**Background**
Dealers who build palletising cells ask for a strong arm that lifts layers of goods, drums and castings between conveyors and pallets on all sides of it. They need a floor-mounted, six-axis robot arm; its control cabinet stands apart. The maker is a foundry and machine shop that plans to build 300 a year.

**Goals**
- Carry 220 kg, gripper included, at a reach of 2660 mm (to the nearest 10 mm) from the first axis to the wrist's centre.
- Hold that load with its centre up to 300 mm in front of the tool flange, or beside the flange's axis.
- Turn at 120, 100, 100, 166, 150 and 220°/s, from the base to the flange, with ±180° at the base.
- Return to a place within 0.1 mm.
- Bring 20 signals of 1 A to the gripper, with nothing outside the arm beyond the elbow that can catch on goods.
- Cost no more than €35,000 to build, without the cabinet.

**Constraints**
- Mass up to 1400 kg. The base, without its mating plugs, fits a floor area of 700 x 850 mm.
- Two-shift work indoors, with dust and splashes: IP54.
- ISO 10218-1. Every joint holds when power fails, and can be released by hand. Mechanical stops end the base's turn and catch a falling arm.
- Tool flange to ISO 9409-1-125-6-M10.
- The cabinet takes three-phase 400 V, and has six servo drives and a 24 V supply.
- A dealer's fitter can change the wrist's cables without drawing out the rest.
- The maker can't grind gear teeth, nor solution treat castings; both must be bought outside.

---

**What 220 kg asks of each joint**

1. **Lengths.** The shoulder stands 290 in front of the base axis, the link arm is 1150 long, and the wrist's centre lies 1210 ahead of the elbow and 245 above it. With the link arm 80° forward, the reach is 290 + 1150 sin 80° + √(1210² + 245²) = 2657 mm.

2. **Loads.** The load weighs 2158 N. With the forearm level the flange is 2.58 m from the shoulder, so the load asks 5.6 kN m there; the links bring that to an estimated 11.8. At the elbow it is 2158 x 1.45 = 3.1 kN m, or 4.64 with the links. With its centre 300 mm in front, the load asks 2158 x 0.54 = 1.17 kN m of the wrist, whose own weight adds less than 0.1.

**Carrying the arm's own weight**

3. **The elbow's drive sits at the elbow.** A parallel rod could leave it at the shoulder. Its motor and reducer weigh 86 kg, so that would save 86 x 9.81 x 1.13 = 0.95 kN m of 11.8. The rod and its pivots cost more than that is worth, and limit how far the forearm swings back.

4. **A gas spring helps the shoulder.** Without help, that drive must be 1.8 times as strong. A counterweight 0.5 m behind the axis would need about 1160 kg for the 5.7 kN m that the spring gives at 80°, against a limit of 1400 for the whole arm. Nitrogen at 170 bar on a 50 mm rod pushes with 33.4 kN, rising to 42.7 as the arm goes forward. At 40°, 60° and 80° the drive keeps an estimated 6.2, 6.5 and 6.1 kN m.

5. **Three motor sizes serve six axes.** This serves the cost aim: A1 to A3 share a 5.5 kW motor, and A2 and A3 its seat. Motor torque below is stall torque x ratio x 0.8. Two-stage cycloidal reducers suit the shock loads and the 0.1 mm.

| Axis | Needs, kN m | Motor gives | Reducer rated |
|---|---|---|---|
| A1 | acceleration | 6.2 | 4.9 |
| A2 | 6.5 | 6.6 | 7.0 |
| A3 | 4.64 | 6.2 | 4.9 |
| A4 | 1.27 | 1.42 | 1.47 |
| A5 | 1.27 | 1.51 | 1.40 |
| A6 | 0.65 | 0.76 | 0.78 |

A1 turns some 3300 kg m² at full stretch. Its peak of 12.25 kN m gives 3.7 rad/s², so 120°/s takes 0.56 s. Each carrier runs on two angular-contact bearings that take the joint's tilting moment. Bolts carry torque by friction: A5's twelve M12 hold 12 x 55 kN x 0.15 x 0.046 m = 4.6 kN m, against a peak of 3.4.

**Cables through joints that turn**

6. **A1 is hollow.** Its motor stands 142.5 beside the axis and drives a centre gear. A motor on the axis would force the cables outside, where a full turn wraps them. Fifteen leads, 54 across together, pass an 80 mm sleeve. A flat loop of about 1 m in the base takes the twist at 180° a metre.

7. **The wrist motors go forward.** Three motors behind the elbow would balance better, but their nested shafts fill the forearm's axis. Instead A5's motor lies in the forearm and drives by belt, and A6's lies in the wrist. They weigh 7.6 and 4.8 kg and cost the elbow about 0.125 kN m. Five leads then pass A4 through a 28 mm sleeve, and a 22-ring slip ring keeps A6 from twisting any.

8. **The wrist's leads part at a plug** under a forearm cover, so they change alone. From the turret's top to the elbow, a 64 mm conduit is clamped at three places and ends in a flanged elbow.

**Where iron ends and aluminium begins**

9. **Ductile iron** makes the base, A1 ring, turret, link arm, elbow and wrist housing. Welded frames would need fixtures and stress relief for each of 300 arms, then the same boring. Sand casting gives hollow shapes from cheap patterns; it asks for 1.5° of draft and 3 mm of stock on machined faces.

10. **The forearm is aluminium A356.** A3 has 0.26 kN m to spare, which is only 35 kg at 0.75 m, and A2 just 0.1; iron with the same walls would weigh 2.6 times as much. It needs T6, since its bolted root is pressed to 115 N/mm², and that treatment is bought outside.

**Stopping a runaway**

11. **A1 has a swinging stop.** A fixed post of 38 against a striker of 36, at a radius of 268, would cost 74/268 rad, or 16° of turn. The lever swings 25° to a buffer, then lands on iron.

12. **A2 has a buffer at each end.** Squeezed 38 mm, it takes an estimated 3.9 kJ with 360 kN. That bends the link arm's lug to 360 kN x 54 / (44 x 100²/6) = 265 N/mm², where ductile iron yields at 250 to 370 by grade. The arm's weight, still pushing, adds (11.8 - 5.7) x 38/223 = 1.0 kJ, and a driving motor more; buffer, lug and grade must be worked out again for that. A third buffer catches a falling forearm. Upward, A3 is limited by the controller, which can't hold a forearm that falls over backwards; a fourth buffer on the elbow catches that, 1° past the range, on the back of the same lug of the link arm.

13. **Every motor has a brake.** Six buttons behind a base plate release them, from the cabinet's 24 V. That fails with the mains, so a 24 V battery of 7 Ah comes with the arm; it goes into the cabinet with its charger, and backs the key-switched output that feeds the buttons. A second board backs the encoders with a cell.

**Making**
- Castings: sand cast, machined, drilled and painted.
- Seats, tubes, hub, shaft and flange: turned; seal tracks hardened and ground.
- Three pinions: hobbed and case hardened. A1's runs at 15 m/s, so the flanks go out to be honed.
- Lids and plates: laser cut. Gaskets: die cut.
- Bought: motors, reducers, gas spring, bearings, belt, seals, connectors, slip ring, leads, and the brakes' battery with its charger.

**Assembly and service**
1. Stand the base on trestles; fit stop, ring and A1 reducer; lower the turret and bolt it from below.
2. Fit the A1 motor, the A2 reducer and the link arm, then close the drum with A2's seat and motor.
3. Build the elbow with its A3 and A4 drives and hang it on the link arm. Bolt on the forearm through its hollow.
4. Build the wrist on the bench, slide it into the fork, and fit hub, journal, motor and belt.
5. Pin on the gas spring empty, then charge it. It is let down again before removal.
6. Thread and clamp the harness, close the covers, fill the gearboxes and set the zeros with gauge pins.

**Check against the brief**
- 220 kg at the flange: not shown forward with the forearm level, where A2 bears 6.5 of 6.6 kN m and A3 4.64 of 4.9 on estimated link weights; the links must be weighed. With the link arm at 60°, a forearm dipped 10° asks about 0.1 kN m more, which takes A2's whole margin. Missed for continuous holding when the arm leans fully back with the forearm over backwards; A2 then bears about 7.5 kN m against 6.6. A2 needs a stronger gas spring, to be worked out for 5 °C, a load 300 mm out and the arm 40° back, where it now gives 2.1 of the 9.3 + 0.65 - 6.6 = 3.35 kN m needed. Its pivots and A2's bearings must be sized for the higher push.
- Load centre 300 mm out: met in torque by A4 to A6; the tilting moment on their bearings is to be tested. Missed for continuous holding by A2 and A3, at about 7.2 and 5.3 kN m against 6.6 and 4.9; both stay below their peaks. A3 needs a reducer rated for about 6.0, since a dipped forearm asks 5.4 on estimated weights; elbow and link arm must be widened round it, and A2 must carry the extra weight.
- Reach: met, 2657 mm, which rounds to 2660.
- Speeds: met; A1 to A5 need at most 4400 of 4500 rev/min, A6 4583 of 5000. Base turn: met, ±180°.
- 0.1 mm: to be tested.
- Signals: met, 22 rings of 2 A, all inside beyond the elbow.
- Mass: met, 1240 kg. Floor area: met, 598 x 757 mm with sockets.
- Tool flange: met in bolt circle, register, pin hole and rim; the rim is 174 across at the rear, and its front 12 mm are turned to the standard's 160.
- Supply: met, 400 V motors and 24 V brakes.
- IP54, two-shift life and brake holding: to be tested. ISO 10218-1: missed while A1's stop can't bear a full-speed crash at full reach; the rest of it is to be tested.
- Hand release: met, from the battery when power fails. All six brakes draw 3 x 1 + 3 x 0.5 = 4.5 A, so its 7 Ah hold them open for about an hour.
- Stops: missed at A1 in a full-speed crash at full reach; fitted at A2 and both ends of A3, strength not shown: buffers and lugs must be sized with the arm's weight included, then tested. A full-speed A1 crash at full reach, about 7.2 kJ, damages the stop; lever, pin and reducer must then be checked and changed. A2's buffer is changed after such a crash. Stopped within the 2.3° from buffer to iron, A1 puts 7.2 / (0.04 x 0.268) = 670 kN on a post that stays elastic to 85; A1 needs a stronger stop with more buffer travel, still to be worked out, with the load 300 mm out and the motor still driving.
- Wrist cables: met by the plug.
- Cost: not costed; castings and bought parts must be priced at 300 a year, against the €35,000, before release. Shared motors, sand castings and common seats serve it.

Other weak spots: A2's reducer is a special size whose data sheet is still to come. At 5 °C the gas loses 5 % of its force, which is more than A2's margin. No air line passes the wrist.

**Open points**

The model below doesn't have these changes yet.
- They hold up release: A1's stop, the buffers of A2 and A3 and their lugs, A2's gas spring and its pivots, A3's reducer and the castings round it.

design.py (build123d, millimetres) builds the pieces and their assembly, and ends with product, the parts list, where each made piece names the folder of its shop programs. Its other words: bodies: what moves as one, the first standing still; joins: how the copies of a body hold; joints: a tree, each at 0 in the pose drawn; stops: copies that meet at the end of a range; loops: pins that close a linkage; couples: gears, screws, belts and cables; followers: pushed along until they touch; springs: their two ends; cables: drawn only; order: each copy with the way it comes from, and how far; show: about six seconds of the product at work; stands: false if it is held, hung or bolted down; mounted: what a wall, door or bench holds; pushed: stays until it is moved on; yearly: how many are made in a year; spec: the ratings, loads, sizes and flows of such a product; drives: what moves each axis; tools: tool points with their payload; unit: two parts of one bought reducer or screw. Part 1 of 5:

FILE: design.py
"""Six-axis floor-mounted arm: 220 kg payload, 2660 mm reach, hollow wrist, gas counterbalance."""
import functools
import math
from bisect import bisect
from itertools import accumulate
from typing import NamedTuple

from build123d import *


# ================================================================ kinds of sizes
# ISO metric threads: pitch, tap drill, clearance hole, counterbore
METRIC = {3: (0.5, 2.5, 3.4, 6.5), 4: (0.7, 3.3, 4.5, 8), 5: (0.8, 4.2, 5.5, 10), 6: (1, 5, 6.6, 11), 8: (1.25, 6.8, 9, 15), 10: (1.5, 8.5, 11, 18), 12: (1.75, 10.2, 13.5, 20), 16: (2, 14, 17.5, 26), 20: (2.5, 17.5, 22, 33)}


class Holes(NamedTuple):
    """Like holes in one face, whose Z points out of the metal."""
    face: Location
    points: list
    d: float
    depth: float
    through: bool = False
    pitch: float = 0  # tapped
    core: float = 0  # tap drill
    sink: tuple = ()  # counterbore: diameter, depth
    reamed: bool = False

    def places(self, lift=0):
        return [self.face * Pos(x, y, lift) for x, y in self.points]

    def heads(self, *frames, lift=0):
        """Where screw heads bear, on each of these copies of the piece."""
        return [frame * place for frame in frames or [ORIGIN] for place in self.places(lift - (self.sink[1] if self.sink else 0))]


class Seat(NamedTuple):
    """A machined round recess with a lead-in; of depth 0, a machined face. Inside the diameter `floor` it is cored."""
    face: Location
    d: float
    depth: float = 0
    floor: float = 0


class Groove(NamedTuple):
    """A turned groove, from the free diameter before its mouth to its floor."""
    mouth: float
    floor: float
    z0: float
    z1: float


class ORing(NamedTuple):
    """An O-ring with its middle at z, and its groove."""
    bore: int
    cord: int
    z: float
    groove: Groove


class Motor(NamedTuple):
    """AC servo motor. Its flange lies on z = 0, its shaft points to +z, its sockets to +y."""
    frame: float
    length: float
    flange: float
    pilot: float
    circle: float
    bolt: int
    shaft: float
    reach: float
    key: tuple  # DIN 6885: width, depth in the hub
    end_screw: int
    cap: tuple  # encoder cap: diameter, length
    bearing: tuple  # bore, outside, width
    ring: ORing  # in its flange


class Reducer(NamedTuple):
    """Two-stage cycloidal reducer. The carrier's mounting face lies on z = 0, the rest below it."""
    length: float
    flange: tuple  # case flange: diameter, front, back
    body: float
    nose: float  # the carrier stands so far out of the case
    carrier: float
    cheek: float  # thickness of the carrier's front flange
    bores: tuple  # through the front and the rear flange
    sun: float  # input gear
    cranks: float  # circle of the three crankshafts
    case_holes: Holes
    carrier_holes: Holes
    dowels: list  # they clock the carrier
    case_ring: ORing = None
    carrier_ring: ORing = None
    gear_seat: tuple = ()  # of a centre gear's bearing in the carrier: its face, diameter, depth
    ports: tuple = ()  # for the lubricant, in the case


class Buffer(NamedTuple):
    """A polyurethane stop block, with two sunk screws along its length."""
    length: float
    width: float
    height: float
    screw: int
    points: list


class Screws(NamedTuple):
    """Like screws with one job, and where their heads bear."""
    m: int
    length: int
    places: list
    standard: str = "ISO4762"


def circle_of(d, count, start=0):
    return at_angles(d, [start + k * 360 / count for k in range(count)])


def at_angles(d, angles):
    return [(d / 2 * math.cos(math.radians(a)), d / 2 * math.sin(math.radians(a))) for a in angles]


def three_groups(d, count, step):
    """Bolts through the three posts of a carrier, between its crankshafts."""
    return at_angles(d, [60 + 120 * g + (k - (count - 1) / 2) * step for g in range(3) for k in range(count)])


def grid(xs, ys):
    return [(x, y) for x in xs for y in ys]


def tapped(face, points, m, depth, through=False):
    return Holes(face, points, m, depth, through, *METRIC[m][:2])


def clear(face, points, m, depth, sink=0):
    return Holes(face, points, METRIC[m][2], depth, True, sink=(METRIC[m][3], sink) if sink else ())


def port(face, depth, through=True):
    """For a screw plug M16x1.5, DIN 906 or DIN 908."""
    return Holes(face, [(0, 0)], 16, depth, through, 1.5, 14.5)


def radial(angle, radius, z):
    """A face on a round that looks away from its axis."""
    return turn(angle) * Pos(radius, 0, z) * AHEAD


def facing_out(x, y):
    """A place whose X points away from the axis."""
    return Pos(x, y) * turn(math.degrees(math.atan2(y, x)))


def dowel_holes(face, points):
    """They take the head of a carrier's diamond pin."""
    return Holes(face, points, CARRIER_PIN[0], PIN_HEAD + 1, reamed=True)


def shank_holes(face, points):
    """The shank of a diamond pin is pressed into them."""
    return Holes(face, points, PIN_SHANK[0], PIN_SHANK[1] + 1, reamed=True)


def gauge_hole(face):
    """One of a pair across a joint. With the axis at its zero both take the pins of the mastering gauge."""
    return Holes(face, CENTRE, *GAUGE_HOLE, reamed=True)


def spigot(seat):
    """The diameter that slides into a seat; wide ones want more play."""
    return round(seat - (0.03, 0.05, 0.06, 0.07)[bisect((100, 200, 300), seat)], 2)


def spigot_ring(d, z):
    """A cord of 3 on a spigot, squeezed 17 % by a seat of diameter d."""
    return ORing(d - 5, 3, z, Groove(d + 2, d - 5, z - 2, z + 2))


def face_ring(bore, z=0, way=1):
    """A cord of 2, squeezed 25 %, in a face at z that looks up (1) or down (-1)."""
    return ORing(bore, 2, z - way * 0.5, Groove(bore + 4.7, bore - 0.7, *sorted((z, z - way * 1.5))))


def barbed(bore, length):
    """A sleeve's spigot, from its tip to its collar at z = 0, and the relief that leaves a barb of 0.4 at the tip."""
    return [(bore - 0.6, -length), (bore + 0.8, 2 - length), (bore + 0.8, 0)], Groove(bore + 3, bore - 0.05, 4 - length, 0)


def barb_groove(bore, length, mouth, way):
    """What such a barb snaps into, in a bore whose mouth looks up (1) or down (-1)."""
    return Groove(bore - 2, bore + 1, *sorted(mouth - way * (length + more) for more in (-4.2, 0.8)))


def up(z):
    return Pos(0, 0, z)


def turn(angle):
    return Rot(0, 0, angle)


AHEAD, BACK, OVER, SIDE = Rot(0, 90, 0), Rot(0, -90, 0), Rot(180, 0, 0), Rot(90, 0, 0)  # Z turned to +X, -X, -Z, -Y
ORIGIN, CENTRE = Location(), [(0, 0)]
STANDING = (Align.CENTER, Align.CENTER, Align.MIN)

# ================================================================ sizes: axes
A2_X, A2_Z = 290, 600  # shoulder, from A1 and from the floor
LINK = 1150  # A2 to A3
OFFSET = 245  # A3 to A4
FORE = 1210  # A3 to A5, along A4
HAND = 240  # A5 to the flange's face
LEAN, PITCH = 13, 7.5
A2_RANGE, A3_RANGE = (-60, 80), (-168, 74)  # forward from upright; downward from square

# The links are drawn in their side view: X along the link, Z toward the link arm's side.
SHOULDER = Pos(A2_X, 0, A2_Z) * SIDE
ON_LINK = SHOULDER * turn(90 + LEAN)
AT_A3 = Pos(LINK, 0, 0)
ON_ELBOW = ON_LINK * AT_A3 * turn(PITCH - 90 - LEAN)
AT_A4 = Pos(0, OFFSET, 0)
ON_FOREARM = ON_ELBOW * AT_A4
AT_A5 = Pos(FORE, 0, 0)
ON_WRIST = ON_FOREARM * AT_A5

STOCK, DRAFT = 3, 1.5  # castings: machining stock, draft
LEAD = 1  # lead-in of seats and spigots
EDGE_BREAK = 0.3  # of cut edges and mouths of holes that a hand meets
BEARING_GRIP = 0.015  # a seat M7 is so much smaller than its outer ring
TOOLING = 6.8  # holes that hold a casting on the machine's table
GASKET, SQUEEZED = 3, 2  # gaskets of closed-cell foam, for faces left as cast: free and fitted
GAUGE_HOLE = (6, 9)  # diameter and depth
# Beside a pilot or a round dowel a diamond pin clocks a joint: its head bears on two lands, across the line to its partner, and is free along that line
CARRIER_PIN, RING_PIN, PIN_HEAD, PIN_SHANK = (8, 1.6), (10, 2.5), 10, (6, 9)  # DIN 6321 C: diameter and width of a land; the head's length; the shank
DIAMOND_FLANK, DIAMOND_PLAY, DIAMOND_GRIP = 30, 0.01, 0.012  # angle of the flats beside a land; the head is g6, the shank n6
DAMPER, DAMPER_GRIP = Buffer(70, 30, 30, 6, [(-22, 0), (22, 0)]), 10  # of A1 and A3, and what a buffer's screws clamp
A2_DAMPER = Buffer(90, 44, 60, 8, [(-26, 0), (26, 0)])  # squeezed 38, it takes the loaded arm's 3.9 kJ at 100 deg/s, with 360 kN; its screws' heads lie 42 deep
OVERRUN = 1  # degrees from the end of a range to its buffer

# ================================================================ sizes: motors, reducers and gears
MAIN_MOTOR = Motor(180, 270, 22, 114.3, 200, 10, 35, 70, (10, 3.3), 12, (110, 60), (40, 80, 18), face_ring(120))  # A1, A2, A3
ARM_MOTOR = Motor(110, 210, 10, 80, 125, 8, 19, 39.5, (6, 2.8), 6, (60, 45), (25, 52, 15), face_ring(85))  # A4, A5
HAND_MOTOR = Motor(84, 200, 8, 70, 100, 6, 19, 39.5, (6, 2.8), 6, (54, 40), (25, 47, 12), face_ring(72))  # A6
MOTOR_PILOT = 3  # height of a motor's pilot and of its shaft's shoulder
SOCKET_HEIGHT = 18
# A centre gear turns in two ball bearings: one in the reducer's carrier, one on the tube. 6826, 6820, 6811 and 6808
A1_CARRIER_BEARING, A1_TUBE_BEARING, WRIST_CARRIER_BEARING, WRIST_TUBE_BEARING = (130, 165, 18), (100, 125, 13), (55, 72, 9), (40, 52, 7)
A1_DRAIN_ANGLE, A1_DRAIN_Z = 93, -70  # in a scallop of the ring, just above the floor of the oil room

A1_REDUCER = Reducer(105, (474, 15, 55), 392, 15, 348, 34, (126, 100.1), 124, 224, clear(up(-15), circle_of(434, 18, 3), 12, 40, 13), clear(up(-105) * OVER, three_groups(320, 8, 11), 12, 105, 15), at_angles(320, [240]),
                     None, face_ring(280), (ORIGIN, *A1_CARRIER_BEARING[1:]), (port(radial(A1_DRAIN_ANGLE, 196, A1_DRAIN_Z), 18),))
A2_REDUCER = Reducer(150, (372, 11, 51), 316, 11, 280, 30, (0, 53), 44, 124, clear(up(-11), circle_of(344, 20), 12, 40, 13), clear(up(-150) * OVER, three_groups(220, 5, 17), 16, 150, 16), at_angles(220, [0]), spigot_ring(316, -57), face_ring(250))
A3_REDUCER = Reducer(150, (302, 11, 46), 252, 11, 224, 30, (0, 53), 40, 116, clear(up(-11), circle_of(276, 18), 12, 35, 13), tapped(ORIGIN, circle_of(190, 18) + circle_of(136, 6, 30), 12, 24), at_angles(136, [0]), spigot_ring(252, -52))
A4_REDUCER = Reducer(92, (274, 60, 85), 222, 9, 190, 28, (42, 56), 54, 116, clear(up(-60), circle_of(250, 16, 11.25), 12, 25), tapped(ORIGIN, circle_of(110, 12), 12, 21), at_angles(156, [0]),
                     face_ring(230, -85, -1), ARM_MOTOR.ring, (up(-92) * OVER, *WRIST_CARRIER_BEARING[1:]))
A5_REDUCER = Reducer(82, (210, 14, 28), 178, 4, 156, 25, (60, 36), 34, 86, clear(up(-14), circle_of(194, 16), 8, 14), tapped(ORIGIN, circle_of(92, 12), 12, 17), at_angles(102, [15]),
                     spigot_ring(178, -34), HAND_MOTOR.ring, ports=tuple(tapped(radial(a, 105, -21), CENTRE, 8, 23, True) for a in (123.75, 236.25)))
A6_REDUCER = Reducer(82, (210, 47, 63), 176, 22, 150, 37, (42, 56), 54, 96, clear(up(-47), circle_of(197, 16, 11.25), 8, 16), tapped(ORIGIN, circle_of(100, 12, 15), 8, 15), at_angles(124, [60]),
                     spigot_ring(176, -69), HAND_MOTOR.ring, (up(-82) * OVER, *WRIST_CARRIER_BEARING[1:]))
A1_RATIO, A2_RATIO, A3_RATIO, A4_RATIO, A5_RATIO, A6_RATIO = 65, 236, 220, 48, 105, 65  # of the reducers alone

PRESSURE_ANGLE, BACKLASH = 20, 0.08
FLANK_STOCK, FLANK_CLASS = 0.03, 6  # the pinions run at up to 15 m/s: after hardening their flanks are honed by so much, to this class of ISO 1328
A1_MODULE, WRIST_MODULE, PINION_TEETH = 2.5, 1.5, 26
A1_TEETH, A4_TEETH, A6_TEETH = 88, 80, 50  # centre gears
A1_REACH = A1_MODULE * (PINION_TEETH + A1_TEETH) / 2  # from the axis to its motor
A4_REACH = WRIST_MODULE * (PINION_TEETH + A4_TEETH) / 2
A6_REACH = WRIST_MODULE * (PINION_TEETH + A6_TEETH) / 2
A1_PINION_LENGTH, A1_PINION_FACE, WRIST_PINION_LENGTH, WRIST_PINION_FACE = 112, 35, 37, 18

# Turned pieces are lists of (diameter, z) round their half section; a third number chamfers that corner.
RETAINER_D, RETAINER_THICK, RETAINER_SINK, END_WASHER_D, END_WASHER_THICK = 43, 6, 19, 28, 3  # the A1 pinion's plate and screw lie sunk in its end
A1_PINION_TIP, A1_PINION_HUB, RETAINER_Z = A1_MODULE * (PINION_TEETH + 2), A1_PINION_LENGTH - A1_PINION_FACE, A1_PINION_LENGTH - RETAINER_SINK
A1_PINION = [(MAIN_MOTOR.shaft, 0, 1), (52, 0, 1), (52, A1_PINION_HUB), (A1_PINION_TIP, A1_PINION_HUB, 1), (A1_PINION_TIP, A1_PINION_LENGTH, 1), (RETAINER_D + 1, A1_PINION_LENGTH, 0.5), (RETAINER_D + 1, RETAINER_Z), (MAIN_MOTOR.shaft + 1, RETAINER_Z),
             (MAIN_MOTOR.shaft + 1, MAIN_MOTOR.reach), (MAIN_MOTOR.shaft, MAIN_MOTOR.reach)]
WRIST_PINION = [(ARM_MOTOR.shaft, 0, 0.5), (32, 0, 0.5), (32, WRIST_PINION_LENGTH - WRIST_PINION_FACE), (WRIST_MODULE * (PINION_TEETH + 2), WRIST_PINION_LENGTH - WRIST_PINION_FACE, 0.5), (WRIST_MODULE * (PINION_TEETH + 2), WRIST_PINION_LENGTH, 0.5), (ARM_MOTOR.shaft, WRIST_PINION_LENGTH, 0.5)]

# ================================================================ sizes: base
SOLE, BASE_TOP, FOOT = 6, 167, 35  # underside between the feet, seat of the ring, floor of the anchor pockets
BELL = [(298, 45), (290, 72), (272, 100), (250, 125), (238, 148)]  # radius, height
BELL_ROOM = [(0, -20), (368, -20), (368, 24), (500, 24), (496, 60), (430, 112), (360, 140), (360, 200), (0, 200)]
BASE_WALL = 16
BOX_REAR, BOX_FRONT, BOX_WIDTH, BOX_TOP, BOX_EDGE = -424, -150, 404, 205, 24
CORNERS = (45, 135, 225, 315)
POCKET_BACK, POCKET_WIDTH, POCKET_TOP = 226, 164, 126
ANCHOR_OUT, ANCHOR_APART, ANCHOR_PAD = 258, 84, 58
ANCHOR_POINTS = [tuple((turn(a) * Pos(ANCHOR_OUT, s * ANCHOR_APART / 2)).position)[:2] for a in CORNERS for s in (1, -1)]
FLAT, FLAT_WIDTH = 240, 190  # the recess round each access plate
ACCESS_PLATE, ACCESS_THICK, ACCESS_HEIGHT = (160, 98), 4, 60
BOARD_POCKET, BOARD_DEPTH, BOARD_SLOT = (128, 64), 35, (22, 48, 50)  # the slot: width, height, from the middle
BOARD, BOARD_THICK, BOARD_SHIFT, STANDOFF = (96, 56), 1.6, -12, 8
BOARD_POINTS = grid((-44, 44), (-24, 24))
CELL_AT, CELL_PEGS = (-16, -4), 16.94  # holder of a 17 x 34 cell, ER17335
PLUG_X, PLUG_ROWS = 30, [7 * k for k in range(-3, 4)]  # where leads meet a board
BASE_SIDES = [turn(a) * Pos(0, -FLAT, ACCESS_HEIGHT) * SIDE for a in (0, 180)]
BOARD_FACES = [side * Pos(BOARD_SHIFT, 0, -BOARD_DEPTH) for side in BASE_SIDES]
ACCESS_POINTS = grid((-69, 0, 69), (-40, 40))
BASE_REAR = Pos(BOX_REAR, 0, 92) * BACK * turn(-90)
CONNECTOR_PLATE, CONNECTOR_THICK, CONNECTOR_WINDOW = (336, 146), 4, (292, 104)
CONNECTOR_POINTS = grid((-156, -52, 52, 156), (-63, 63))
MOTOR_SOCKET_AT, MOTOR_SOCKET_CUT, MOTOR_SOCKET_POINTS = (0, 14), (112, 36), grid((-65, 65), (-16, 16))  # heavy-duty connector, size 24B
DATA_SOCKET_AT, USER_SOCKET_AT, EARTH_AT = (-105, 14), (105, 14), (0, -34)
CONNECTOR_THREADS = [tapped(Pos(*MOTOR_SOCKET_AT, CONNECTOR_THICK), MOTOR_SOCKET_POINTS, 4, CONNECTOR_THICK, True), tapped(up(CONNECTOR_THICK), [EARTH_AT], 8, CONNECTOR_THICK, True),
                     Holes(up(CONNECTOR_THICK), [DATA_SOCKET_AT, USER_SOCKET_AT], 25, CONNECTOR_THICK, True, 1.5, 23.5)]
FLOOR_PLATE, FLOOR_THICK, FLOOR_POINTS = 412, 2, circle_of(392, 6)  # without a gasket: it lies under the bell, out of the splashes, and lets condensate out
# A1's trailing stop. 2 degrees past the range the striker lays the lever against a buffer; 2.3 degrees further the lever lands on a milled face of the base, with its post still 23 inside the striker's end.
# The drive's peak is 43 kN at the post; post, pin and striker stay elastic to 85 kN, the reducer's crash torque of five times its rating
STOP_X, STOP_FLOOR, STOP_SWING, STOP_LANDING = -378, 168, 25, 32
STOP_AT = Pos(STOP_X, 0, STOP_FLOOR)
STOP_LEVER_LENGTH, STOP_LEVER_EYE, STOP_LEVER_NOSE, STOP_LEVER_THICK, STOP_LEVER_HIGH, STOP_POST, STOP_POST_ROOT = 110, 31, 23, 36, 62, 38, 3
STOP_BORE, STOP_SEAT, STOP_SEAT_DEPTH, STOP_BOSS, STOP_SCREW_SEAT = 44, 38, 28, (72, 46), 24  # the boss: diameter, depth
STOP_PIN_TOP = STOP_LEVER_THICK + 4
STOP_PIN = [(METRIC[12][2], 1 - STOP_SEAT_DEPTH), (spigot(STOP_SEAT), 1 - STOP_SEAT_DEPTH, 1), (spigot(STOP_SEAT), 0), (STOP_BORE - 0.08, 0, 0.3), (STOP_BORE - 0.08, STOP_LEVER_THICK + 0.3), (STOP_BORE + 8, STOP_LEVER_THICK + 0.3),
            (STOP_BORE + 8, STOP_PIN_TOP, 0.5), (METRIC[12][3], STOP_PIN_TOP), (METRIC[12][3], STOP_SCREW_SEAT), (METRIC[12][2], STOP_SCREW_SEAT)]
STOP_FLANK = math.degrees(math.acos((STOP_LEVER_EYE - STOP_LEVER_NOSE) / STOP_LEVER_LENGTH))
# the lever's flank where it leaves the nose, on the buffer and on the iron, to either side: X points away from it
ON_BUFFER, ON_IRON = ([STOP_AT * turn(s * swing) * Pos(STOP_LEVER_LENGTH, 0) * turn(s * STOP_FLANK) * Pos(STOP_LEVER_NOSE, 0) for s in (1, -1)] for swing in (STOP_SWING, STOP_LANDING))
STOP_NEST, STOP_ANVIL, ANVIL_STOCK = (23, 105), (-18, 16), 3  # along the flank, toward the pin: the buffer's nest, and the face that the lever lands on
A1_DAMPERS = [at * Pos(DAMPER.width / 2, s * sum(STOP_NEST) / 2, -2) * turn(-90) for at, s in zip(ON_BUFFER, (1, -1))]
STOP_POCKET = [(-413, 24), *(tuple((at * Pos(x, y)).position)[:2] for at, x, y in [(ON_BUFFER[0], DAMPER.width, STOP_NEST[1]), (ON_BUFFER[0], DAMPER.width, STOP_NEST[0]), (ON_IRON[0], -ANVIL_STOCK, STOP_ANVIL[1]),
                                                                                  (ON_IRON[0], -ANVIL_STOCK, STOP_ANVIL[0]), (ON_IRON[0], 8, STOP_ANVIL[0] - 12)]), (-215, 104)]
# The harness is clamped behind the connector plate, in a split frame on two posts of the casting
BASE_CLAMP, BASE_CLAMP_SIZE, BASE_CLAMP_THICK, BASE_CLAMP_POINTS = Pos(-280, 0, 81) * BACK * turn(-90), (124, 76), 20, grid((-50, 50), (-24, 24))
CLAMP_POST = (24, 22)  # width, depth
BOX_DIMPLE, BOX_DIMPLE_AT = (30, 44, 3), Pos(-382, -132, BOX_TOP)

RING_TOP, RING_FLOOR, RING_OUTER = 220, 179, 474
SCALLOPS, SCALLOP_WIDTH, SCALLOP_CIRCLE, SCALLOP_START = 18, 32, 440, -7
SCALLOP_POINTS = circle_of(SCALLOP_CIRCLE, SCALLOPS, SCALLOP_START)
RING_DOWELS = circle_of(434, 2, 3)
RING_TOOLING = at_angles(434, (63, 163, 283))
A1_GAUGE, PLUG_WAY = 83, 18  # the angle of its gauge holes; a hole that an oil plug goes through

BASE_FEET = [Seat(Pos(x, y, 0) * OVER, ANCHOR_PAD + 2) for x, y in ANCHOR_POINTS]
BASE_SEATS = [Seat(up(BASE_TOP), 478, floor=356), Seat(STOP_AT, 56), Seat(STOP_AT, STOP_SEAT, STOP_SEAT_DEPTH)]
BASE_TOOLING = Holes(up(FOOT), at_angles(544, CORNERS), TOOLING, FOOT - SOLE, True)
LIFTING_TAPS = tapped(up(FOOT), BASE_TOOLING.points, 20, FOOT - SOLE, True)  # for four eye bolts DIN 580
ANCHOR_HOLES = Holes(OVER, ANCHOR_POINTS, 28, FOOT, True)  # for M24 anchors
RING_TAPS = tapped(up(BASE_TOP), SCALLOP_POINTS, 16, 26)
ACCESS_TAPS = [tapped(side, ACCESS_POINTS, 5, 10) for side in BASE_SIDES]
BOARD_TAPS = [tapped(face, BOARD_POINTS, 3, 7) for face in BOARD_FACES]
CONNECTOR_TAPS = tapped(BASE_REAR, CONNECTOR_POINTS, 6, 14, True)
UNDER_STOP = [(x, y) for x, y in CONNECTOR_POINTS if abs(x) < 100 and y > 0]  # these two are blind
CONNECTOR_HOLES = [tapped(BASE_REAR, UNDER_STOP, 6, 14), CONNECTOR_TAPS._replace(points=[p for p in CONNECTOR_POINTS if p not in UNDER_STOP])]
FLOOR_TAPS = tapped(up(SOLE) * OVER, FLOOR_POINTS, 5, 10)
STOP_TAP = tapped(STOP_AT * up(-STOP_SEAT_DEPTH), CENTRE, 12, STOP_BOSS[1] - STOP_SEAT_DEPTH, True)
A1_DAMPER_TAPS = [tapped(face, DAMPER.points, DAMPER.screw, 12) for face in A1_DAMPERS]
BASE_CLAMP_TAPS = tapped(BASE_CLAMP, BASE_CLAMP_POINTS, 6, 13)
BASE_EARTH_AT = BASE_REAR * Pos(178, EARTH_AT[1]) * turn(-90)  # on a spot that is masked for painting
DRAIN_ANGLE = 22
DRAIN_PORT, SIDE_PORT = port(turn(DRAIN_ANGLE) * Pos(310, 0, 40) * AHEAD, 100), port(Pos(64, -FLAT, 123) * SIDE, 52)  # both open into the cable room, to let out water or leaked oil
BASE_HOLES = [ANCHOR_HOLES, RING_TAPS, Holes(up(BASE_TOP), RING_DOWELS[:1], 10, 12, reamed=True), shank_holes(up(BASE_TOP), RING_DOWELS[1:]), *ACCESS_TAPS, *BOARD_TAPS, *CONNECTOR_HOLES, FLOOR_TAPS, STOP_TAP, *A1_DAMPER_TAPS, BASE_CLAMP_TAPS, LIFTING_TAPS,
              tapped(BASE_EARTH_AT, CENTRE, 6, 14, True), DRAIN_PORT, SIDE_PORT]

RING_SEATS = [Seat(up(BASE_TOP) * OVER, RING_OUTER + 4, floor=380), Seat(up(RING_TOP), RING_OUTER + 4, floor=380), Seat(up(RING_TOP), A1_REDUCER.body, 19, A1_REDUCER.body)]
RING_TOOLING_HOLES = Holes(up(RING_TOP), RING_TOOLING, TOOLING, RING_TOP - BASE_TOP, True)
RING_BOLT_HOLES = clear(up(RING_FLOOR), SCALLOP_POINTS, 16, RING_FLOOR - BASE_TOP)
RING_HOLES = [RING_BOLT_HOLES, tapped(up(RING_TOP), A1_REDUCER.case_holes.points, 12, 26), Holes(up(BASE_TOP) * OVER, [(x, -y) for x, y in RING_DOWELS], 10, 13, reamed=True),
              Holes(radial(A1_DRAIN_ANGLE, SCALLOP_CIRCLE / 2 - 8, RING_TOP + A1_REDUCER.flange[2] + A1_DRAIN_Z), CENTRE, PLUG_WAY, 18, True), gauge_hole(radial(A1_GAUGE, RING_OUTER / 2 + 1, 205))]

# ================================================================ sizes: turret
A1_FACE = RING_TOP + A1_REDUCER.flange[2]  # the carrier's face
DISC_UNDER, DISC_TOP, DISC_D, COLLAR_TOP, COLLAR_D = 264, 352, 478, 376, 170
GEAR_ROOF, GEAR_ROOM, PINION_BAY, PINION_FLOOR, BAY_WALL, A1_TUBE_SEAT = 343, 260, 80, 297, 16, 98
GALLERY = [(372, 250), (440, 250), (436, 330), (376, 330)]  # cored under the disc
A1_MOTOR_ANGLE, A1_MOTOR_Z, PEDESTAL = 130, 420, 184
A1_MOTOR_AT = turn(A1_MOTOR_ANGLE) * Pos(A1_REACH, 0, A1_MOTOR_Z)
A1_CARRIER_AT = up(A1_FACE) * turn(A1_MOTOR_ANGLE - 120)  # the pinion lies between two groups of its bolts
JOINT_FACE, CARRIER_FACE, HOUSING_FACE, SEAT_FACE = 197, 203, 192, 38  # A2 and A3, from the arm's middle plane
DRUM_D, DRUM_END, DRUM_CUP = 392, 10, 352
SEAT_BORE, SEAT_FLANGE, SEAT_THICK, SEAT_RIM, SEAT_SPIGOT = 252, 290, 14, 8, 12
SEAT_POINTS = circle_of(270, 8, 22.5)
SEAT_PILOT = SEAT_BORE - 0.11  # its bore is milled in a circle, and wants more play than a bored one
NECK, NECK_UNDER = (84, 312, 12, 188), 328  # from x to x, from the middle plane to the side
NECK_ROOM = (250, 58, 140, 368)  # cored from the rear: to x, from the middle plane to the side, floor
NECK_PAD_AT, NECK_PAD = Pos(232, -NECK[3], 362) * SIDE, [(70, 62, -4), (46, 40, 12)]  # a raised pad on its near side: width, height, rise
CHEEK = (136, 186)  # the wall that joins drum and tail, from the middle plane
CHEEK_OUTLINE = [(-150, 272), (-240, 312), (-246, 500), (-210, 538), (190, 766), (190, 300)]
CHEEK_WINDOW = [(-28, 340), (-124, 478), (88, 600), (88, 340)]
TAIL_PIN, EYE_FACE = (-185, 478), 335  # the counterbalance's rear pivot; the faces that carry both pivots
TAIL_ROWS = [(100, -262, -104, 266, 541, (2.6, 3.5), 400), (185, -282, -112, 270, 542, (2.2, 3.5), 380), (265, -266, -114, 298, 541, (2.5, 3.5), 395), (EYE_FACE - 5, -247, -120, 338, 540, (3, 3.5), 430)]
TAIL_FLOOR = DISC_TOP + 4  # the tail's core stays above the disc, whose rim carries the counterbalance's thrust
TAIL_ROOM = [(90, -234, -134, TAIL_FLOOR, 505, 3, 420), (185, -250, -142, TAIL_FLOOR, 505, 3, 420), (285, -228, -146, TAIL_FLOOR, 500, 3, 420)]
TAIL_POCKET = [(124, -236, -146, 294, 332, 4), (185, -250, -144, 298, 332, 4), (245, -230, -152, 314, 332, 4)]  # under that floor, cored from the gallery
STRIKER, STRIKER_WIDTH = [(222, 335), (284, 335), (284, 248), (311, 246), (311, 212), (243, 212), (243, 268), (222, 268)], 36
STRIKER_NECK, STRIKER_NECK_WIDTH = [*STRIKER[:2], (STRIKER[1][0], 234), (STRIKER[5][0], 234), *STRIKER[6:]], 56
RIM_LUGS, RIM_LUG = [(95, -222), (-122, -222), (95, 222), (-122, 222)], (36, 46, 54)
RIM_BAND = (490, 306, 343, -112, 32)  # diameter, from, to, first angle, arc
TAIL_PIVOT = Pos(TAIL_PIN[0], -EYE_FACE, TAIL_PIN[1]) * SIDE
PIVOT_BORE, PIVOT_DEPTH, PIVOT_BOSS = 60, 58, 96
CONDUIT, SADDLE_RISE, CLAMP_WIDTH, CLAMP_POINTS = 64, 42, 15, [(0, -44), (0, 44)]
# A bracket on the collar holds the conduit where it leaves A1; its X points down, its Z away from the clamp
BRACKET_HEAD, BRACKET_WIDTH, BRACKET_HIGH, BRACKET_FOOT, BRACKET_THICK = (24, CLAMP_POINTS[1][1] * 2 + 20), 48, 89, 26, 4
BRACKET_AT = turn(40) * Pos(54, -12, COLLAR_TOP + BRACKET_HIGH) * AHEAD
BRACKET_SOLE, BRACKET_POINTS = Pos(BRACKET_HIGH, 0, 0) * BACK, [(16, -12), (16, 12)]
BRACKET_HOLES = [clear(up(BRACKET_THICK), CLAMP_POINTS, 6, BRACKET_THICK), clear(BRACKET_SOLE * up(BRACKET_THICK), BRACKET_POINTS, 8, BRACKET_THICK)]
A1_CLAMP = BRACKET_AT * Rot(0, 180, 0)
LINK_LUG_ANGLE, LUG_IN, LUG_TIP, LUG_WIDTH = -69, 201, 230, 100
LUG_OUT, LUG_END = LUG_IN + A2_DAMPER.width, HOUSING_FACE - A2_DAMPER.length
A2_DAMPERS = [SHOULDER * turn(90 + LINK_LUG_ANGLE - end + s * OVERRUN) * Pos((LUG_IN + LUG_OUT) / 2, s * (LUG_WIDTH / 2 + A2_DAMPER.height), LUG_END + A2_DAMPER.length / 2) * Rot(90 * s, 0, 0) * turn(90) for end, s in zip(A2_RANGE, (1, -1))]  # Y points to the drum
DAMPER_BOSS = [(0, -24), (0, 72), (72, 170), (98, 105), (66, 15)]  # behind each: along the blow, toward the drum
DAMPER_NEST = (8, 40)  # in the neck: room round the forward buffer to bulge, and its height
TURRET_PORT = port(turn(30) * Pos(102, 0, 362), 19)
GALLERY_PORT = port(radial(-85, 205, DISC_TOP + 3) * BACK, 26)  # closes the gallery's core hole

TURRET_UNDER = [Seat(up(DISC_UNDER) * OVER, A1_REDUCER.carrier, A1_FACE - DISC_UNDER, GEAR_ROOM - 4), Seat(up(GEAR_ROOF) * OVER, 110, floor=88), Seat(up(GEAR_ROOF) * OVER, A1_TUBE_SEAT, COLLAR_TOP - GEAR_ROOF + 1, A1_TUBE_SEAT)]
TURRET_TOP = [Seat(A1_MOTOR_AT, 250, floor=100), Seat(A1_MOTOR_AT, MAIN_MOTOR.pilot, 5, PINION_BAY - 4)]
A2_FLANGE_SEAT = CARRIER_FACE - A2_REDUCER.flange[2]
TURRET_NEAR = [Seat(SHOULDER * up(HOUSING_FACE), A2_REDUCER.flange[0] + 2, HOUSING_FACE - A2_FLANGE_SEAT, 306), Seat(SHOULDER * up(A2_FLANGE_SEAT), A2_REDUCER.body, 14, A2_REDUCER.body), Seat(TAIL_PIVOT, PIVOT_BOSS + 4, floor=PIVOT_BORE - 9), Seat(TAIL_PIVOT, PIVOT_BORE, PIVOT_DEPTH)]
TURRET_FAR = [Seat(SHOULDER * up(SEAT_FACE) * OVER, SEAT_FLANGE + 6, floor=242), Seat(SHOULDER * up(SEAT_FACE) * OVER, SEAT_BORE, 14, SEAT_BORE)]
TURRET_TOOLING = [Holes(up(343), [(98, -234), (98, 234), (-122, 234)], TOOLING, 54, True), Holes(SIDE * up(CHEEK[1]), [(-60, 552), (20, 592)], TOOLING, 50, True)]
A1_MOTOR_POINTS = circle_of(MAIN_MOTOR.circle, 4, 45)
A2_DAMPER_TAPS = [tapped(face, A2_DAMPER.points, A2_DAMPER.screw, 18) for face in A2_DAMPERS]
A2_GAUGE = -45  # from level, with the link arm upright
TURRET_HOLES = [tapped(A1_CARRIER_AT * OVER, A1_REDUCER.carrier_holes.points, 12, 23), tapped(A1_MOTOR_AT, A1_MOTOR_POINTS, 10, 21), tapped(SHOULDER * up(A2_FLANGE_SEAT), A2_REDUCER.case_holes.points, 12, 26),
                tapped(SHOULDER * up(SEAT_FACE) * OVER, SEAT_POINTS, 8, 18), tapped(TAIL_PIVOT * up(-PIVOT_DEPTH), CENTRE, 12, 26), tapped(BRACKET_AT * BRACKET_SOLE, BRACKET_POINTS, 8, 15), *A2_DAMPER_TAPS, TURRET_PORT, GALLERY_PORT,
                dowel_holes(A1_CARRIER_AT * OVER, [(x, -y) for x, y in A1_REDUCER.dowels]), gauge_hole(radial(A1_GAUGE, DISC_D / 2 + 1, 285)), gauge_hole(SHOULDER * radial(A2_GAUGE, DRUM_D / 2 + 1.5, 136))]

A1_TUBE_Z, A1_TUBE_D, A1_TUBE_BORE, FLARED_LENGTH = 172, A1_TUBE_BEARING[0], 88, 25
END_PLAY = 0.4  # the centre gears of A1, A4 and A6 float so far between their carrier and their tube's collar
A1_TUBE_COLLAR = (106, 4.6)  # between the turret and the upper bearing of the centre gear
A1_TUBE_LENGTH, A1_TUBE_STEP, A1_TUBE_END = COLLAR_TOP - A1_TUBE_Z, GEAR_ROOF - A1_TUBE_Z, A1_TUBE_SEAT + 0.1
A1_TUBE = [(A1_TUBE_BORE - 2, 28), (A1_TUBE_BORE, 28), (A1_TUBE_BORE, 0, 1), (spigot(A1_TUBE_D), 0, 1.5), (spigot(A1_TUBE_D), A1_TUBE_STEP - A1_TUBE_COLLAR[1]), (A1_TUBE_COLLAR[0], A1_TUBE_STEP - A1_TUBE_COLLAR[1]),
           (A1_TUBE_COLLAR[0], A1_TUBE_STEP), (A1_TUBE_END, A1_TUBE_STEP), (A1_TUBE_END, A1_TUBE_LENGTH, 1), (A1_TUBE_BORE, A1_TUBE_LENGTH, 1), (A1_TUBE_BORE, A1_TUBE_LENGTH - 28), (A1_TUBE_BORE - 2, A1_TUBE_LENGTH - 28)]
A1_TUBE_RING, A1_TUBE_GROOVES = spigot_ring(A1_TUBE_D, 10), [barb_groove(A1_TUBE_BORE, FLARED_LENGTH, *end) for end in ((0, -1), (A1_TUBE_LENGTH, 1))]
FLARED_BORE, (FLARED_SPIGOT, FLARED_RELIEF) = 80, barbed(A1_TUBE_BORE, FLARED_LENGTH)
FLARED_SLEEVE = [(FLARED_BORE, -FLARED_LENGTH, 0.5), *FLARED_SPIGOT, (97, 0), (97, 10, 0.5), (92, 10), (84, 5), (FLARED_BORE, -2)]
MOTOR_SEAT = [(MAIN_MOTOR.pilot, -SEAT_THICK, 0.5), (250, -SEAT_THICK, 0.5), (250, -SEAT_RIM), (SEAT_FLANGE, -SEAT_RIM, 1), (SEAT_FLANGE, 0), (SEAT_PILOT, 0), (SEAT_PILOT, SEAT_SPIGOT, 1), (72, SEAT_SPIGOT, 1), (72, 3), (60, 3), (60, 5 - SEAT_THICK), (MAIN_MOTOR.pilot, 5 - SEAT_THICK)]  # shaft seal 50 x 72 x 8
MOTOR_SEAT_RING = spigot_ring(SEAT_BORE, 5)
SEAT_PORTS = port(up(-SEAT_THICK) * OVER, SEAT_THICK + SEAT_SPIGOT)._replace(points=at_angles(222, (-110, 90)))  # filler above, drain below
SEAT_BOLT_HOLES = clear(up(-SEAT_RIM) * OVER, SEAT_POINTS, 8, SEAT_RIM)
MOTOR_SEAT_HOLES = [SEAT_BOLT_HOLES, tapped(up(-SEAT_THICK) * OVER, A1_MOTOR_POINTS, 10, 16), SEAT_PORTS]

# ================================================================ sizes: link arm and counterbalance
LINK_PARTING, LINK_WALL = 265, 22
# Rows of a flowing body: along X; Y from, to; Z from, to; fullness; Z of the widest line
LINK_ROWS = [(x, front, rear, inner, outer, n, LINK_PARTING) for x, front, rear, inner, outer, n in [
    (20, -158, 156, 203, 352, 7), (120, -158, 166, 202, 352, 7), (220, -131, 158, 201, 352, 6.5), (340, -102, 142, 196, 351, 6), (460, -85, 127, 180, 349, 5.5), (580, -75, 116, 170, 348, 5),
    (700, -77, 109, 168, 348, 5), (810, -92, 109, 178, 348, 5), (900, -109, 107, 192, 350, 5), (1000, -127, 115, 201, 350, 5.5), (1080, -137, 130, 202, 350, 6), (LINK, -140, 140, 203, 350, 6)]]
LOWER_BOSS, UPPER_BOSS = 366, 300
LOWER_BOSS_ROOM = [(0, 243), (322, 243), (326, LINK_PARTING), (322, 319), (0, 319)]
LINK_CROWN = [(300, EYE_FACE), (480, 356), (800, 356), (1060, 320), (1310, 262)]  # the near face, seen from behind
SCOOP_FLOOR, SCOOP, SCOOP_TIP = 232, 128, (972, 52)
WINDOW_FLOOR, WINDOW = 248, [(372, 8), (372, 84), (204, 112), (196, 215), (104, 215), (104, 30), (150, -26)]
LINK_PADS, LINK_PAD, LINK_PAD_TOP = [(842, 2), (420, 30)], (32, 96), 355
TROUGH_FLOOR, TROUGH_WIDTH, TROUGH_SLOPE = 340, 58, 1.6  # the shallow channel from pad to pad; its sides run out so far for each 1 of rise
PIVOT_CRANK, PIVOT_ANGLE = 140, 20  # the counterbalance's front pivot, from A2 and above level
LINK_PIVOT = turn(PIVOT_ANGLE - 90 - LEAN) * Pos(PIVOT_CRANK, 0, EYE_FACE)
LINK_LUG = [(LUG_IN, -LUG_WIDTH / 2), (LUG_OUT, -LUG_WIDTH / 2), (LUG_OUT, LUG_WIDTH / 2), (LUG_IN, LUG_WIDTH / 2)]
# a lug on the inner face, where the elbow's buffer lands: drawn as the elbow then stands
A3_LUG_AT, A3_LUG, A3_LUG_END = AT_A3 * turn(-90 - A3_RANGE[1] - OVERRUN), [(x, y - DAMPER.height) for x, y in grid((174,), (0, -50)) + grid((245,), (-50, 0))], 168
LINK_CLAMPS = [Pos(271, 44, 246), Pos(977, 0, 240)]
A3_GAUGE = 190  # from the forearm, when that is square to the link arm
LINK_PORT = port(Pos(-146, 4, EYE_FACE), 16)  # drains the arm's hollow
LINK_EARTH_AT = Pos(1016, -2, SCOOP_FLOOR) * turn(90)  # under the conduit, on a spot that is masked for painting

LINK_INNER = [Seat(up(JOINT_FACE) * OVER, 330, floor=270), Seat(up(JOINT_FACE) * OVER, A2_REDUCER.carrier, CARRIER_FACE - JOINT_FACE, 180),
              Seat(AT_A3 * up(JOINT_FACE) * OVER, 270, floor=214), Seat(AT_A3 * up(JOINT_FACE) * OVER, A3_REDUCER.carrier, CARRIER_FACE - JOINT_FACE, 106)]
LINK_NEAR = [Seat(AT_A3 * up(SCOOP_FLOOR), 222, floor=108), Seat(LINK_PIVOT, PIVOT_BORE, PIVOT_DEPTH)]
LINK_TOOLING = Holes(up(LINK_PAD_TOP), [(x, y + s * 34) for x, y in LINK_PADS for s in (1, -1)], TOOLING, 190, True)
A3_BOLT_HOLES = clear(AT_A3 * up(SCOOP_FLOOR), A3_REDUCER.carrier_holes.points, 12, SCOOP_FLOOR - CARRIER_FACE)
LINK_HOLES = [tapped(up(CARRIER_FACE) * OVER, A2_REDUCER.carrier_holes.points, 16, 29), A3_BOLT_HOLES, tapped(LINK_PIVOT * up(-PIVOT_DEPTH), CENTRE, 12, 26), *[tapped(face, CLAMP_POINTS, 6, 14) for face in LINK_CLAMPS], LINK_PORT,
              tapped(LINK_TOOLING.face, LINK_TOOLING.points, 8, 14), tapped(LINK_EARTH_AT, CENTRE, 6, 14),
              *[dowel_holes(at * up(CARRIER_FACE) * OVER, r.dowels) for at, r in ((ORIGIN, A2_REDUCER), (AT_A3, A3_REDUCER))],
              gauge_hole(radial(A2_GAUGE - 90, LOWER_BOSS / 2, 220)), gauge_hole(AT_A3 * radial(A3_GAUGE - 90, UPPER_BOSS / 2, 215))]

EYE_D, EYE_FROM, EYE_TO, EYE_SINK = 126, 346.5, 430, 90  # the eyes, from the middle plane
BARREL_D, BARREL_Z, ROD_D, NECK_LENGTH, BARREL_LENGTH, BELLOWS_FOLDS = 90, 386, 50, 122, 338, 20
BELLOWS_WALL = 1.3  # along the radius: its folds stay apart over A2's whole range
# Two NK60/25, rated about 47 kN each, lie side by side on the cylinder's line and bear 21.5 kN each at most; grease enters between them; the pin is bent to 105 N/mm2 where it leaves its boss
NEEDLES, NEEDLE, NEEDLE_COUNT, NEEDLE_CUP, NEEDLE_GAP, PIVOT_SEAL = (60, 72, 25), 3, 44, 3, 2, (60, 75, 8)
NEEDLE_ROWS, EYE_FLOOR = [BARREL_Z + s * (NEEDLES[2] + NEEDLE_GAP) / 2 for s in (-1, 1)], BARREL_Z + NEEDLE_GAP / 2 + NEEDLES[2]
GREASE_AT = Pos(0, 1 - EYE_D / 2, BARREL_Z) * SIDE  # under each eye
GREASE_TAP, GREASE_WAY = tapped(GREASE_AT, CENTRE, 6, 8), Holes(GREASE_AT * up(1), CENTRE, 3, (EYE_D - NEEDLES[1]) / 2 + 1, True, sink=(12, 1))
PIVOT_LENGTH, PIVOT_PLATE_D, PIVOT_PLATE_THICK = EYE_FLOOR + 0.5 - EYE_FACE, 84, 4
PIVOT_RACE, PIVOT_GRIP = NEEDLES[0] - 0.01, PIVOT_BORE + 0.05
PIVOT_PIN = [(METRIC[12][2], -PIVOT_DEPTH), (PIVOT_GRIP, -PIVOT_DEPTH, 1), (PIVOT_GRIP, 0), (PIVOT_RACE, 1), (PIVOT_RACE, PIVOT_LENGTH, 1.5), (METRIC[12][2], PIVOT_LENGTH)]
THRUST_RING = [(PIVOT_BORE + 0.3, 0, 0.5), (PIVOT_BOSS - 6, 0, 0.5), (PIVOT_BOSS - 6, EYE_FROM - EYE_FACE - 0.1, 0.5), (PIVOT_BORE + 0.3, EYE_FROM - EYE_FACE - 0.1, 0.5)]
PIVOT_CAP = [(0, 0), (EYE_SINK - 12, 0), (EYE_SINK - 12, -10, 0.5), (EYE_SINK + 0.2, -10, 0.5), (EYE_SINK + 0.2, 0), (EYE_D - 1, 0), (EYE_D - 1, 4, 1.5), (0, 4)]
PIVOT_CAP_RING = spigot_ring(EYE_SINK, -5)  # keeps the cap and the needles' grease in
FRONT_PIVOT = ON_LINK * LINK_PIVOT
SPAN = FRONT_PIVOT.position - TAIL_PIVOT.position
BALANCER_TILT = turn(math.degrees(math.atan2(SPAN.Z, SPAN.X)))
AT_TAIL, AT_FRONT = TAIL_PIVOT * up(-EYE_FACE) * BALANCER_TILT, Pos(SPAN) * TAIL_PIVOT * up(-EYE_FACE) * BALANCER_TILT
STROKE, WORKING_STROKE = (-143, 3), 114

# The gas fills the barrel on both sides of the piston, which is pierced and only guides, and the hollow rod, so that the force rises by only 28 % over A2's range
PISTON, PISTON_WAYS, GLAND, ROD_BORE, GAS_END, CHARGE = (76, 25), (6, circle_of(63, 2)), BARREL_LENGTH - 70, 36, 84, 17
ROD_LENGTH = SPAN.length - GLAND + STROKE[1] + PISTON[1]
ROD_AREA, GAS_ROOM = math.pi / 4 * ROD_D ** 2, math.pi / 4 * (PISTON[0] ** 2 * (GLAND - GAS_END - PISTON[1]) + ROD_BORE ** 2 * (ROD_LENGTH - GAS_END) - ROD_D ** 2 * STROKE[1])
GAS_FORCES = [round(CHARGE * ROD_AREA * GAS_ROOM / (GAS_ROOM - ROD_AREA * s), -2) for s in (0, WORKING_STROKE)]  # 33.4 and 42.7 kN

# ================================================================ sizes: elbow
NOSE_X, A4_SEAT_X, A4_FLANGE_X = 322, 272, 335
A4_FACE = A4_FLANGE_X + A4_REDUCER.flange[2]
ELBOW_WALL = 14
ELBOW_ROWS = [(-172, 0, 120, -10, 135, (4, 3), 0), (-152, -20, 190, -30, 152, (4.5, 3), 0), (-105, -40, 246, -55, 160, (5, 3), 0), (-55, -40, 276, -80, 162, (5, 3), 0), (0, -40, 298, -100, 162, (5, 3), 0), (80, -20, 325, -125, 160, (4.5, 2.8), 0),
              (160, 50, 362, -142, 156, (3.6, 2.6), 0), (205, 92, 382, -149, 153, (2.9, 2.4), 0), (250, 95, 399, -152, 152, (2.3, 2.3), 0), (290, 94, 399, -152, 152, (2.1, 2.1), 0), (NOSE_X, 94, 396, -151, 151, (2, 2), 0)]
ELBOW_DRUM, ELBOW_DRUM_END, ELBOW_CUP = 330, -40, 298
ELBOW_RIBS, ELBOW_RIB = [(-30, 240, 272), (-70, 246, 247), (-110, 215, 221)], (11, 5)  # from, to, height; width, rise
ELBOW_LUG, ELBOW_LUG_Z = [(-140, 34), (-206, 56), (-228, 88), (-190, 122), (-120, 140)], (98, 164)
STOP_LUG, STOP_LUG_Z = [(140, 0), (245, 0), (245, 30), (140, 56)], (130, 188)  # it carries the buffer that stops the forearm's fall
A3_DAMPER = Pos(208, 0, STOP_LUG_Z[1] - DAMPER.width / 2) * SIDE
# A lug on the near side carries the buffer for a forearm that falls over backwards: drawn as the link arm's lug then stands, which it meets from behind
REAR_LUG_AT, REAR_FACE = turn(A3_RANGE[0] - A3_RANGE[1] - 2 * OVERRUN), A3_LUG[1][1] - DAMPER.height
REAR_LUG, REAR_LUG_Z = [(150, REAR_FACE), (242, REAR_FACE), (242, REAR_FACE - 55), (150, REAR_FACE - 55)], (110, 186)
REAR_DAMPER = REAR_LUG_AT * Pos(205, REAR_FACE, REAR_LUG_Z[1] - DAMPER.width / 2) * Rot(-90, 0, 0)
REAR_NEST, REAR_NEST_FLOOR, REAR_ROOT = (86, 43), 150, (130, 100)  # room for the buffer to bulge; the thicker wall under nest and lug
TERRACE, TERRACE_WIDTH, TERRACE_END, TERRACE_WINDOW = 264, 162, 225, (60, 100)  # under the A4 motor; its window: from, width
A4_SEAT_D, TUNNEL = 284, 116
A4_SEAT_PILOT = A4_SEAT_D - 0.14  # in a milled bore
A4_PORT_X, A4_PORT_ANGLES = 305, (-45, 45)  # filler and drain, on the far side
FITTING_AT, FITTING_BEND, FITTING_FLANGE, FITTING_POINTS = Pos(172, 162, 160), 48, (96, 4), at_angles(84, (90, 180, 270))
A3_LEAD_HOLE, A3_GROMMET, A3_LEAD_WAYS = Pos(30, 151, 0) * Rot(-90, 0, 0), (44, 22), (7, -9)  # its grommet: diameter, length; where the power and the encoder lead pass
A4_AXIS = AT_A4 * AHEAD
A3_FLANGE_SEAT = CARRIER_FACE - A3_REDUCER.flange[2]
A4_LONG_POINTS = [p for p in A4_REDUCER.case_holes.points if p[1] < 115]  # two bolts stop short of the motor
A4_SHORT_POINTS = [p for p in A4_REDUCER.case_holes.points if p[1] >= 115]
HOOD_REAR, HOOD_WIDTH, HOOD_HIGH, HOOD_WALL, HOOD_FLANGE, HOOD_EDGE, HOOD_LID = 52, 130, 122, 4.5, (158, 6), 11, (16, 1)  # the lid: its height, the step under it
HOOD_FRONT, HOOD_POINTS = TERRACE_END - SQUEEZED, grid((80, 200), (-72, 72))
HOOD_LEDGE = HOOD_WIDTH / 2 + HOOD_LID[1] + 1  # from here outward the flange is milled, as a seat for its screws
ON_TERRACE = Pos(0, TERRACE, 0) * Rot(-90, 0, 0)
TOP_SOCKET_AT, TOP_SOCKET, TOP_SOCKET_POINTS = Pos(112, 0, HOOD_HIGH), (66, 40, 24), [(0, 0), (22, 0)]
TOP_SOCKET_LEAD, TOP_SOCKET_BUSH = -22, (13.5, 5.5)  # its lead's bush through the hood

ELBOW_NEAR = [Seat(up(HOUSING_FACE), A3_REDUCER.flange[0] + 2, HOUSING_FACE - A3_FLANGE_SEAT, 242), Seat(up(A3_FLANGE_SEAT), A3_REDUCER.body, 14, A3_REDUCER.body)]
ELBOW_FAR = [Seat(up(SEAT_FACE) * OVER, SEAT_FLANGE + 3, floor=242), Seat(up(SEAT_FACE) * OVER, SEAT_BORE, 14, SEAT_BORE)]
ELBOW_NOSE = [Seat(A4_AXIS * up(NOSE_X), A4_SEAT_D, NOSE_X - A4_SEAT_X, 210)]
ELBOW_TOOLING = [Holes(up(ELBOW_LUG_Z[1]), [(-204, 90)], TOOLING, 66, True), Holes(up(-152) * OVER, [(FITTING_AT.position.X, -FITTING_AT.position.Y)], TOOLING, 60, True)]
ELBOW_FEET, ELBOW_FOOT = [(172, 162), (70, 235)], -152  # with the nose, they carry it on the machine's table
ELBOW_PLUG_TAP = tapped(ELBOW_TOOLING[1].face, ELBOW_TOOLING[1].points, 8, 13)  # a set screw, sealed in, closes the tooling hole that opens into the elbow's room
FITTING_TAPS = tapped(FITTING_AT, FITTING_POINTS, 5, 10)
HOOD_TAPS = tapped(ON_TERRACE, HOOD_POINTS, 5, 10)
A4_PLUG_WAYS, PLUG_WAY_SINK = [Holes(A4_AXIS * radial(a, A4_SEAT_D / 2 + 13, A4_PORT_X), CENTRE, PLUG_WAY, 15, True) for a in A4_PORT_ANGLES], 5  # countersunk so deep that the chamfer runs all round
ELBOW_HOLES = [tapped(up(A3_FLANGE_SEAT), A3_REDUCER.case_holes.points, 12, 26), tapped(up(SEAT_FACE) * OVER, SEAT_POINTS, 8, 18), tapped(A4_AXIS * up(A4_SEAT_X), A4_LONG_POINTS, 12, 25), FITTING_TAPS, HOOD_TAPS,
               *[tapped(face, DAMPER.points, DAMPER.screw, 12) for face in (A3_DAMPER, REAR_DAMPER)], ELBOW_PLUG_TAP, *A4_PLUG_WAYS,
               gauge_hole(radial(A3_GAUGE, ELBOW_DRUM / 2 - 1.5, 145)), gauge_hole(A4_AXIS * radial(0, 153, 262))]
HOOD_BOLT_HOLES = clear(up(HOOD_FLANGE[1]), HOOD_POINTS, 5, HOOD_FLANGE[1])
HOOD_HOLES = [HOOD_BOLT_HOLES, tapped(TOP_SOCKET_AT, TOP_SOCKET_POINTS, 4, HOOD_WALL, True), Holes(TOP_SOCKET_AT, [(TOP_SOCKET_LEAD, 0)], 14, HOOD_WALL, True)]

A4_SEAT_LENGTH, GEAR_WALL, PINION_HOLE = A4_FLANGE_X - A4_SEAT_X, 20, 44
TUBE_SEAT, TUBE_D, TUBE_BORE, TUBE_COLLAR, TUBE_LENGTH, A6_TUBE_LENGTH = 38, WRIST_TUBE_BEARING[0] - 0.01, 32, (44, 1.6), 160, 145
A4_SEAT = [(TUBE_SEAT, 0, 1), (A4_SEAT_PILOT, 0, 1), (A4_SEAT_PILOT, NOSE_X - A4_SEAT_X, 1), (A4_REDUCER.flange[0], NOSE_X - A4_SEAT_X), (A4_REDUCER.flange[0], A4_SEAT_LENGTH, 1), (A4_REDUCER.body, A4_SEAT_LENGTH, 1), (A4_REDUCER.body, A4_SEAT_LENGTH - 8), (206, A4_SEAT_LENGTH - 8), (206, GEAR_WALL), (TUBE_SEAT, GEAR_WALL, 0.5)]
A4_MOTOR_AT = Pos(0, A4_REACH, 0)
ARM_MOTOR_POINTS = circle_of(ARM_MOTOR.circle, 4, 45)
A4_SEAT_SEATS = [Seat(A4_MOTOR_AT * OVER, ARM_MOTOR.pilot, 4), Seat(A4_MOTOR_AT * up(4) * OVER, PINION_HOLE, GEAR_WALL - 3, PINION_HOLE)]
A4_SEAT_PORTS = [port(radial(a, A4_SEAT_D / 2, A4_PORT_X - A4_SEAT_X), 40) for a in A4_PORT_ANGLES]
A4_SEAT_HOLES = [tapped(A4_MOTOR_AT * OVER, ARM_MOTOR_POINTS, 8, 12), clear(up(A4_SEAT_LENGTH), A4_LONG_POINTS, 12, A4_SEAT_LENGTH), tapped(up(A4_SEAT_LENGTH), A4_SHORT_POINTS, 12, 23), *A4_SEAT_PORTS]
TUBE_TRACK = GEAR_WALL + TUBE_COLLAR[1]
TUBE_BEARING_Z = TUBE_TRACK + END_PLAY
TUBE_MIDDLE = [(TUBE_SEAT + 0.08, GEAR_WALL), (TUBE_COLLAR[0], GEAR_WALL), (TUBE_COLLAR[0], TUBE_TRACK), (TUBE_D, TUBE_TRACK)]
CENTRE_TUBE = [(TUBE_BORE, 0, 1), (TUBE_SEAT + 0.08, 0, 0.5), *TUBE_MIDDLE, (TUBE_D, TUBE_LENGTH, 1), (TUBE_BORE, TUBE_LENGTH, 0.5)]
# The A6 tube leaves room for a wear sleeve behind it. A notch in its nose, which the seal's lip clears, holds the slip ring against turning
A6_TUBE_REAR, A6_TUBE_NOSE, A6_TUBE_NOTCH = 3.5, (37, A6_TUBE_LENGTH - 5), (5, 4)  # the nose: diameter, from; the notch: width, depth
A6_TUBE = [(TUBE_BORE, A6_TUBE_REAR, 1), (TUBE_SEAT + 0.08, A6_TUBE_REAR, 0.5), *TUBE_MIDDLE, (TUBE_D, A6_TUBE_NOSE[1], 1), A6_TUBE_NOSE, (A6_TUBE_NOSE[0], A6_TUBE_LENGTH, 0.5), (TUBE_BORE, A6_TUBE_LENGTH, 0.5)]
SLEEVE_LENGTH = 22
SLEEVE_SPIGOT, SLEEVE_RELIEF = barbed(TUBE_BORE, SLEEVE_LENGTH)
WEAR_SLEEVE = [(28, -SLEEVE_LENGTH, 0.5), *SLEEVE_SPIGOT, (TUBE_SEAT - 0.5, 0), (TUBE_SEAT - 0.5, 3, 0.5), (28, 3, 1.5)]
CENTRE_TUBE_GROOVES = [barb_groove(TUBE_BORE, SLEEVE_LENGTH, *end) for end in ((TUBE_LENGTH, 1), (0, -1))]
A6_TUBE_GROOVE = barb_groove(TUBE_BORE, SLEEVE_LENGTH, A6_TUBE_REAR, -1)
